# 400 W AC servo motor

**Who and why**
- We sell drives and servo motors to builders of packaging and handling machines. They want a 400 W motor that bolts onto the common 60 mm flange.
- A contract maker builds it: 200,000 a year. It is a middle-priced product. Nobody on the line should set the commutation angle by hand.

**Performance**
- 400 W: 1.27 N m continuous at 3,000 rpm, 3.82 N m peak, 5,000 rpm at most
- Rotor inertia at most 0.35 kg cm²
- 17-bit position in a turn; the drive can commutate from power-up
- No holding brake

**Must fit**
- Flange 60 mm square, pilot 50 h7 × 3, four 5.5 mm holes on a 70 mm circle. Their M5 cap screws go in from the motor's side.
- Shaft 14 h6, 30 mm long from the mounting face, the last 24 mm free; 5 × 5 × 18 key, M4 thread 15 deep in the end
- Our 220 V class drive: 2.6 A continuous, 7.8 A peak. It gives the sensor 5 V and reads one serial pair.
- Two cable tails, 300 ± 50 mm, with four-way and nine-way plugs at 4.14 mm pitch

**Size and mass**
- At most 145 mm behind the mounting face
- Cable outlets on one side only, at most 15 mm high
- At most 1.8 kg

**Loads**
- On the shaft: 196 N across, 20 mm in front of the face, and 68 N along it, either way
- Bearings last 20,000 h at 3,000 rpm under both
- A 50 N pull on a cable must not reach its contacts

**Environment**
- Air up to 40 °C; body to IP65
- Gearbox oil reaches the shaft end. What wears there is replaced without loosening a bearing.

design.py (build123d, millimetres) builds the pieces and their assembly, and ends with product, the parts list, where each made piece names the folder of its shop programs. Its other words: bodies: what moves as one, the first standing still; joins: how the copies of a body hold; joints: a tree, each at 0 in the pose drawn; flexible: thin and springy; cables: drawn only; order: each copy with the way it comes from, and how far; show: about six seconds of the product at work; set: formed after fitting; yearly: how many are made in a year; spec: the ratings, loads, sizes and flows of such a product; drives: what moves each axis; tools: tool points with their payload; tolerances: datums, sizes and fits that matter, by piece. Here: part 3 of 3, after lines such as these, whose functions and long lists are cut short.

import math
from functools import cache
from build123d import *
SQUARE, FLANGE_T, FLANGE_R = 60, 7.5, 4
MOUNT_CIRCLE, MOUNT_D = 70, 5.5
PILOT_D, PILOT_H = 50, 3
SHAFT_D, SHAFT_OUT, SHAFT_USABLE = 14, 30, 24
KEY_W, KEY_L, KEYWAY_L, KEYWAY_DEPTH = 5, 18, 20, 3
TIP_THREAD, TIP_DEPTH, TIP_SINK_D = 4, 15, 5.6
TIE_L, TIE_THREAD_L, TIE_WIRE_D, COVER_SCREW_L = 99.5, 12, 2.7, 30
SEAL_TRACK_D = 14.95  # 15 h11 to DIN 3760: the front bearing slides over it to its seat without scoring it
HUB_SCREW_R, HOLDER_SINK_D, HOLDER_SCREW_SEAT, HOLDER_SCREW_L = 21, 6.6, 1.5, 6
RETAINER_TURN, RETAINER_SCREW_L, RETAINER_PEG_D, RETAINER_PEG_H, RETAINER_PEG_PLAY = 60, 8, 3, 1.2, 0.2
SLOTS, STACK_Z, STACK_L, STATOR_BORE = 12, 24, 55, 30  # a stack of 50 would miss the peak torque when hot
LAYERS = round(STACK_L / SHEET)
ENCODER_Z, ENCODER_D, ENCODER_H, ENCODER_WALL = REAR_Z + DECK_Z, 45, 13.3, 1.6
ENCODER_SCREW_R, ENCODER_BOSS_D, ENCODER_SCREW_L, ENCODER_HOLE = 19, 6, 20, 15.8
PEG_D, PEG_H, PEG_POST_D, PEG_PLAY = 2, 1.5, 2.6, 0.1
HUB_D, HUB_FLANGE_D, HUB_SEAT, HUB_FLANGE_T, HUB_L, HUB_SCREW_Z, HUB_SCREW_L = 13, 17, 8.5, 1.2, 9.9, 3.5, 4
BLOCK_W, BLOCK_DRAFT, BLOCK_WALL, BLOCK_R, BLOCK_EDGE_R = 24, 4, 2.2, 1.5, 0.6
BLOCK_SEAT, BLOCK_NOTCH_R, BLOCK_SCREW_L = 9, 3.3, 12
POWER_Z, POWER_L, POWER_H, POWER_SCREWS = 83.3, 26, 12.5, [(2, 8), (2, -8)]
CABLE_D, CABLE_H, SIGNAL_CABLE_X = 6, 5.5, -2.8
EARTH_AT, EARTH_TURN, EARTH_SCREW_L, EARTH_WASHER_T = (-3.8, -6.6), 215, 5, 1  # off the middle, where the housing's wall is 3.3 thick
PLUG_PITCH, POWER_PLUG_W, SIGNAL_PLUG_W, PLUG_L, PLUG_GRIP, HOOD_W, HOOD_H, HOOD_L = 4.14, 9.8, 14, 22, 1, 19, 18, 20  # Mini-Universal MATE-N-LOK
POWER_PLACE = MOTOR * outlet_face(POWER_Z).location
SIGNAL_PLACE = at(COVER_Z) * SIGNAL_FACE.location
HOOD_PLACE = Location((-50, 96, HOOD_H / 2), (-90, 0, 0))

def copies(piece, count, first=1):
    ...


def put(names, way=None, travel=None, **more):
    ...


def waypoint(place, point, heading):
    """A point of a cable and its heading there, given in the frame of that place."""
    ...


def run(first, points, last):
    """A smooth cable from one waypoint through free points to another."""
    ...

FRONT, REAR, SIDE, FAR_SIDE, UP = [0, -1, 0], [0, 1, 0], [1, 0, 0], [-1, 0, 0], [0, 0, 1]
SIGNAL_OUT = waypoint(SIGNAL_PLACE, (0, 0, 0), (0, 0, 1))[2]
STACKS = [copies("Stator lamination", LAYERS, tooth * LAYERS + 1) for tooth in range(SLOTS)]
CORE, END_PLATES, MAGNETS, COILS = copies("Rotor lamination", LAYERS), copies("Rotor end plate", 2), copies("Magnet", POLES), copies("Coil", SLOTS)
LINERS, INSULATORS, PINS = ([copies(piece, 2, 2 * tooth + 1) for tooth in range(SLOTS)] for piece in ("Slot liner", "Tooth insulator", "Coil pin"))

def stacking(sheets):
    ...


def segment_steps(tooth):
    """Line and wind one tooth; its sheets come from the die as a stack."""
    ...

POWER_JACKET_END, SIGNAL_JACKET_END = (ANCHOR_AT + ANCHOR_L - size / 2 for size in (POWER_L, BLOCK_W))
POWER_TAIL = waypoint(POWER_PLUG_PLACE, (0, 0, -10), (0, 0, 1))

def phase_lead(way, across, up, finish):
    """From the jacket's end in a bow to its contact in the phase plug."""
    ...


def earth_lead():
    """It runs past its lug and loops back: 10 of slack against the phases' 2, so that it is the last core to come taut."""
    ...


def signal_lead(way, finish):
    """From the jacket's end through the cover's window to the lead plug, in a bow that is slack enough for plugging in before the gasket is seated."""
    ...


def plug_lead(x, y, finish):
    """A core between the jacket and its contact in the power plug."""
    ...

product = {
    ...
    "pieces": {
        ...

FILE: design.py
        "Encoder plug": {"bought": "Mini-Universal MATE-N-LOK plug, 9 ways, with clamp hood", "material": "PA6", "finish": "white plastic", "grams": 5},
        "Plug hood": {"bought": "Mini-Universal MATE-N-LOK plug, 9 ways, with clamp hood", "material": "PA6", "finish": "black plastic", "grams": 6},
        # all but the earth screw go in with threadlocker, which also seals the through threads and isn't drawn
        "Cover screw": {"bought": f"ISO4762 M3x{COVER_SCREW_L}", "finish": "blackened steel"},
        "Hub screw": {"bought": f"ISO4026 M3x{HUB_SCREW_L}", "finish": "blackened steel"},
        "Retainer screw": {"bought": f"ISO10642 M3x{RETAINER_SCREW_L}", "finish": "blackened steel"},
        "Holder screw": {"bought": f"ISO7045 M3x{HOLDER_SCREW_L}", "finish": "blackened steel"},
        "Block screw": {"bought": f"ISO7045 M3x{BLOCK_SCREW_L}", "finish": "blackened steel"},
        "Encoder screw": {"bought": f"ISO7045 M2.5x{ENCODER_SCREW_L}"},
        "Earth screw": {"bought": f"ISO7045 M3x{EARTH_SCREW_L}"},
    },
    # the faces that the driven machine and the oil seal meet: output end, seal track and pilot
    "tolerances": {
        "Shaft": {"features": [{"at": [SHAFT_D / 2, 0, KEYWAY_L / 2 - SHAFT_OUT], "size": "h6", "ra": 0.8}, {"at": [SEAL_TRACK_D / 2, 0, 0], "size": "h8", "ra": 0.4}]},
        "Front shield": {"features": [{"at": [PILOT_D / 2, 0, -PILOT_H / 2], "size": "h7", "ra": 1.6}]},
    },
    "bodies": {
        "frame": ["Housing-1"],
        "rotor": ["Shaft-1", "Key-1", *CORE, *END_PLATES, *MAGNETS, "Magnet wrap-1", "Front bearing inner ring-1", "Rear bearing inner ring-1", "Circlip-1", "Disc hub-1", "Code disc-1", "Hub screw-1"],
    },
    "joins": [
        # the sheets are locked into each other by their dimples
        *[[a, b, "press"] for stack in (*STACKS, CORE) for a, b in zip(stack, stack[1:])],
        *[[a[LAYERS // 2], b[LAYERS // 2], "weld"] for a, b in zip(STACKS, STACKS[1:] + STACKS[:1])],
        *[[stack[LAYERS // 2], "Housing-1", "glue"] for stack in STACKS],
        *[[pin, "Housing-1", "press"] for pin in ("Stator key-1", *copies("Dowel", 2))],
        *[[sheet, "Shaft-1", "press"] for sheet in (*CORE, *END_PLATES)],
        *[[coil, part, "tie"] for coil, liners, insulators in zip(COILS, LINERS, INSULATORS) for part in (*liners, *insulators)],
        *[[pin, insulators[1], "press"] for pins, insulators in zip(PINS, INSULATORS) for pin in pins],
        *[[pin, part, "solder"] for pins, coil in zip(PINS, COILS) for pin in pins for part in (coil, "Connection board-1")],
        *[["Potting-1", part, "glue"] for part in (*COILS, "Connection board-1", "Phase socket-1")],
        ["Phase socket-1", "Connection board-1", "solder"],
        ["Phase plug-1", "Phase socket-1", "snap"],
        *[[magnet, part, "glue"] for magnet in MAGNETS for part in (*END_PLATES, "Magnet wrap-1")],  # the main bond runs along the flats of all the core's sheets
        ["Key-1", "Shaft-1", "press"],
        ["Front bearing inner ring-1", "Shaft-1", "press"],
        ["Rear bearing inner ring-1", "Shaft-1", "press"],
        ["Circlip-1", "Shaft-1", "snap"],
        ["Oil seal-1", "Seal holder-1", "press"],
        ["Seal holder-1", "Front shield-1", "glue"],  # a film of flange sealant; the screws hold it
        ["Code disc-1", "Disc hub-1", "glue"],
        ["Encoder lamp-1", "Encoder body-1", "glue"],
        ["Encoder lamp-1", "Encoder board-1", "solder"],
        ["Photo receiver-1", "Encoder board-1", "solder"],
        ["Board socket-1", "Encoder board-1", "solder"],
        ["Lead plug-1", "Board socket-1", "press"],
        ["Encoder mask-1", "Photo receiver-1", "glue"],
        ["Rating label-1", "Housing-1", "glue"],
    ],
    "joints": [{"name": "shaft", "type": "hinge", "on": "frame", "moves": "rotor", "at": [0, 0, SQUARE / 2], "axis": REAR}],
    "drives": [{"joint": "shaft", "by": ["Coil-1", "Magnet-1"], "rated": 1.27, "peak": 3.82, "speed": 30000, "brake": False}],
    "tools": [{"on": "Shaft-1", "at": [0, KEYWAY_L / 2 - SHAFT_OUT, SQUARE / 2], "payload_kg": 20}],
    # Supply, all from the separate 220 V class drive, which has the fuse and the overload trip, and whose mains contactor the stop button opens:
    #   U, V, W: 2.6 A rated, 7.8 A peak; power plug (9 A), three 20 AWG cores, phase plug and socket (8 A), connection board, twelve coils in star.
    #   Earth: the fourth core, to a lug under its own screw on the housing's bare face.
    #   5 V, 0.1 A: encoder plug, screened cable, lead plug, encoder board, which feeds lamp and receiver.
    #   Angle, index and identity data: one RS-485 pair back through the same cable. There is no brake, fan or thermistor.
    "cables": [
        {"d": CABLE_D, "finish": "black rubber", "through": [
            waypoint(POWER_PLACE, (POWER_JACKET_END, 0, CABLE_H), (-1, 0, 0)),
            *run(waypoint(POWER_PLACE, (-POWER_L / 2 - 2, 0, CABLE_H), (-1, 0, 0)),
                 [(35.5, 36, 29), (36, 14, 22), (33, -6, 14), (22, -21, 10), (3, -28, 8), (-18, -21, 7.5), (-35, -4, 7), (-46, 17, 6), (-54, 39, 5),
                  (-61, 70, 3.5), (-63.5, 100, 3), (-63, 122, 3.5)], POWER_TAIL)]},
        phase_lead(0, 1, -1, "black plastic"), phase_lead(1, 1, 1, "red plastic"), phase_lead(2, -1, -1, "white plastic"), earth_lead(),
        plug_lead(1, 1, "red plastic"), plug_lead(1, -1, "white plastic"), plug_lead(-1, 1, "black plastic"), plug_lead(-1, -1, "#7fb31c plastic"),
        {"d": CABLE_D, "finish": "black rubber", "through": [
            waypoint(SIGNAL_PLACE, (SIGNAL_CABLE_X, SIGNAL_JACKET_END, CABLE_H), (0, -1, 0)),
            waypoint(SIGNAL_PLACE, (SIGNAL_CABLE_X, 2 - BLOCK_W / 2, CABLE_H), (0, -1, 0)),
            *run(waypoint(Location(), (35, 106, CABLE_D / 2), (0, -1, 0)),
                 [(34.5, 65, 3), (35, 30, 3), (34.5, 0, 3), (21, -12.5, 3), (2, -15.5, 3), (-21, -10, 3), (-35.5, 2.5, 3), (-42, 30, 3), (-47, 62, 4)], waypoint(HOOD_PLACE, (0, 0, 0), (0, 0, 1))),
            waypoint(HOOD_PLACE, (0, 0, HOOD_L / 2), (0, 0, 1))]},
        *[signal_lead(way, finish) for way, finish in enumerate(("red plastic", "black plastic", "blue plastic", "white plastic", "grey plastic"))],  # 5 V, 0 V, T+, T-, screen
    ],
    "order": [
        *[segment_steps(tooth) for tooth in range(SLOTS)],
        {"group": "connections", "steps": [put("Connection board-1"), put("Phase socket-1", REAR, 5)]},
        {"group": "stator", "steps": [put("@segment 1"), *[put(f"@segment {tooth + 1}", REAR, 70) for tooth in range(1, SLOTS)],
                                      put("@connections", REAR, 10), put("Potting-1", in_place="poured")]},
        {"group": "holder", "steps": [put("Seal holder-1"), put("Oil seal-1", FRONT, 6)]},
        {"group": "front shield", "steps": [put("Front shield-1"), put(["Front bearing inner ring-1", "Front bearing outer ring-1"], REAR, 14), put("Bearing retainer-1", REAR, 6),
                                            put(copies("Retainer screw", 3), REAR, 12), put("Body O-ring-1", REAR, 10)]},
        {"group": "core", "steps": stacking(CORE)},
        # both bearings are pressed on by their inner rings, the front one with its shield on it
        {"group": "rotor", "steps": [
            put("Shaft-1"), put(END_PLATES[0], REAR, 100), put("@core", REAR, 100), put(MAGNETS, REAR, 60), put(END_PLATES[1], REAR, 40),
            put("Magnet wrap-1", in_place="wound"), put(["Rear bearing inner ring-1", "Rear bearing outer ring-1"], REAR, 25),
            put("@front shield", FRONT, 50), put("Circlip-1", FRONT, 35), put("@holder", FRONT, 35), put(copies("Holder screw", 3), FRONT, 12)]},
        {"group": "rear shield", "steps": [put("Rear shield-1"), put("Body O-ring-2", FRONT, 6), put("Cover O-ring-1", REAR, 6), put("Wave washer-1", FRONT, 14)]},
        {"group": "disc", "steps": [put("Disc hub-1"), put("Code disc-1", REAR, 4)]},
        {"group": "board", "steps": [put("Encoder board-1"), put("Board socket-1", REAR, 5), put("Photo receiver-1", FRONT, 5), put("Encoder mask-1", FRONT, 5)]},
        # the encoder's head is soldered, washed and tested on the bench, and goes on and off as one
        {"group": "encoder head", "steps": [put("Encoder body-1"), put("Encoder lamp-1", REAR, 14), put("@board", REAR, 10)]},
        # the housing is heated to 180 C for the stator; a mandrel through the rear shield guides the rotor until both bearings are home
        put("Housing-1"), put("Stator key-1", SIDE, 6), put("Dowel-1", FRONT, 6), put("Dowel-2", REAR, 6), put("@stator", REAR, 85),
        put("@rear shield", REAR, 20), put("@rotor", FRONT, 125), put(copies("Tie bolt", 4), REAR, 105),
        # each cable comes finished and tested, with its gasket, anchor ring and both plugs on it
        put("Phase plug-1", SIDE, 18), put("Power gasket-1", SIDE, 12), put("Anchor ring-1", SIDE, 12),
        put("Earth lug-1", SIDE, 12), put("Earth washer-1", SIDE, 12), put("Lock washer-1", SIDE, 12), put("Earth screw-1", SIDE, 12),
        put("Power block-1", SIDE, 15), put(copies("Block screw", 2), SIDE, 18),
        # the head slides in over the disc and drops onto its pilot; the hub is drawn up against a gauge on the mask and screwed tight
        put("@disc", REAR, 12), put("@encoder head", path=[[0, PEG_H + 0.2, 0], [-ENCODER_D, 0, 0]]), put(copies("Encoder screw", 2), REAR, 24), put("Hub screw-1", SIDE, 25),
        put("Encoder cover-1", REAR, 30), put(copies("Cover screw", 4), REAR, 45),
        put("Lead plug-1", SIDE, 16), put("Encoder gasket-1", SIGNAL_OUT, 12), put("Anchor ring-2", SIGNAL_OUT, 12),
        put("Encoder block-1", SIGNAL_OUT, 15), put(copies("Block screw", 2, 3), SIGNAL_OUT, 18),
        # in the final test, winding current locks the rotor, and the commutation angle that the encoder reads is written into its memory
        put("Power plug-1", UP, 20), put(["Plug hood-1", "Encoder plug-1"], UP, 20), put("Key-1", UP, 10), put("Rating label-1", FAR_SIDE, 5),
    ],
    "show": [{"move": {"shaft": 90}, "seconds": 0.8}, {"move": {"shaft": 270}, "seconds": 1}, {"move": {"shaft": 0}, "seconds": 1.2}, {"move": {"shaft": 1440}, "seconds": 3, "steady": True}],
    "spec": {"grams": 1690, "volts": 220, "watts": 400, "ip": 65, "mates": [["Front shield-1", f"PCD {MOUNT_CIRCLE}"], ["Shaft-1", f"M{TIP_THREAD}"]],
             "loads": [{"on": "Shaft-1", "newtons": 196, "way": [0, 0, -1], "at": [0, KEYWAY_L / 2 - SHAFT_OUT, SQUARE / 2]},
                       {"on": "Shaft-1", "newtons": 68, "way": REAR, "at": [0, -SHAFT_OUT, SQUARE / 2]}, {"joint": "shaft", "newton_metres": 3.82}]},
}
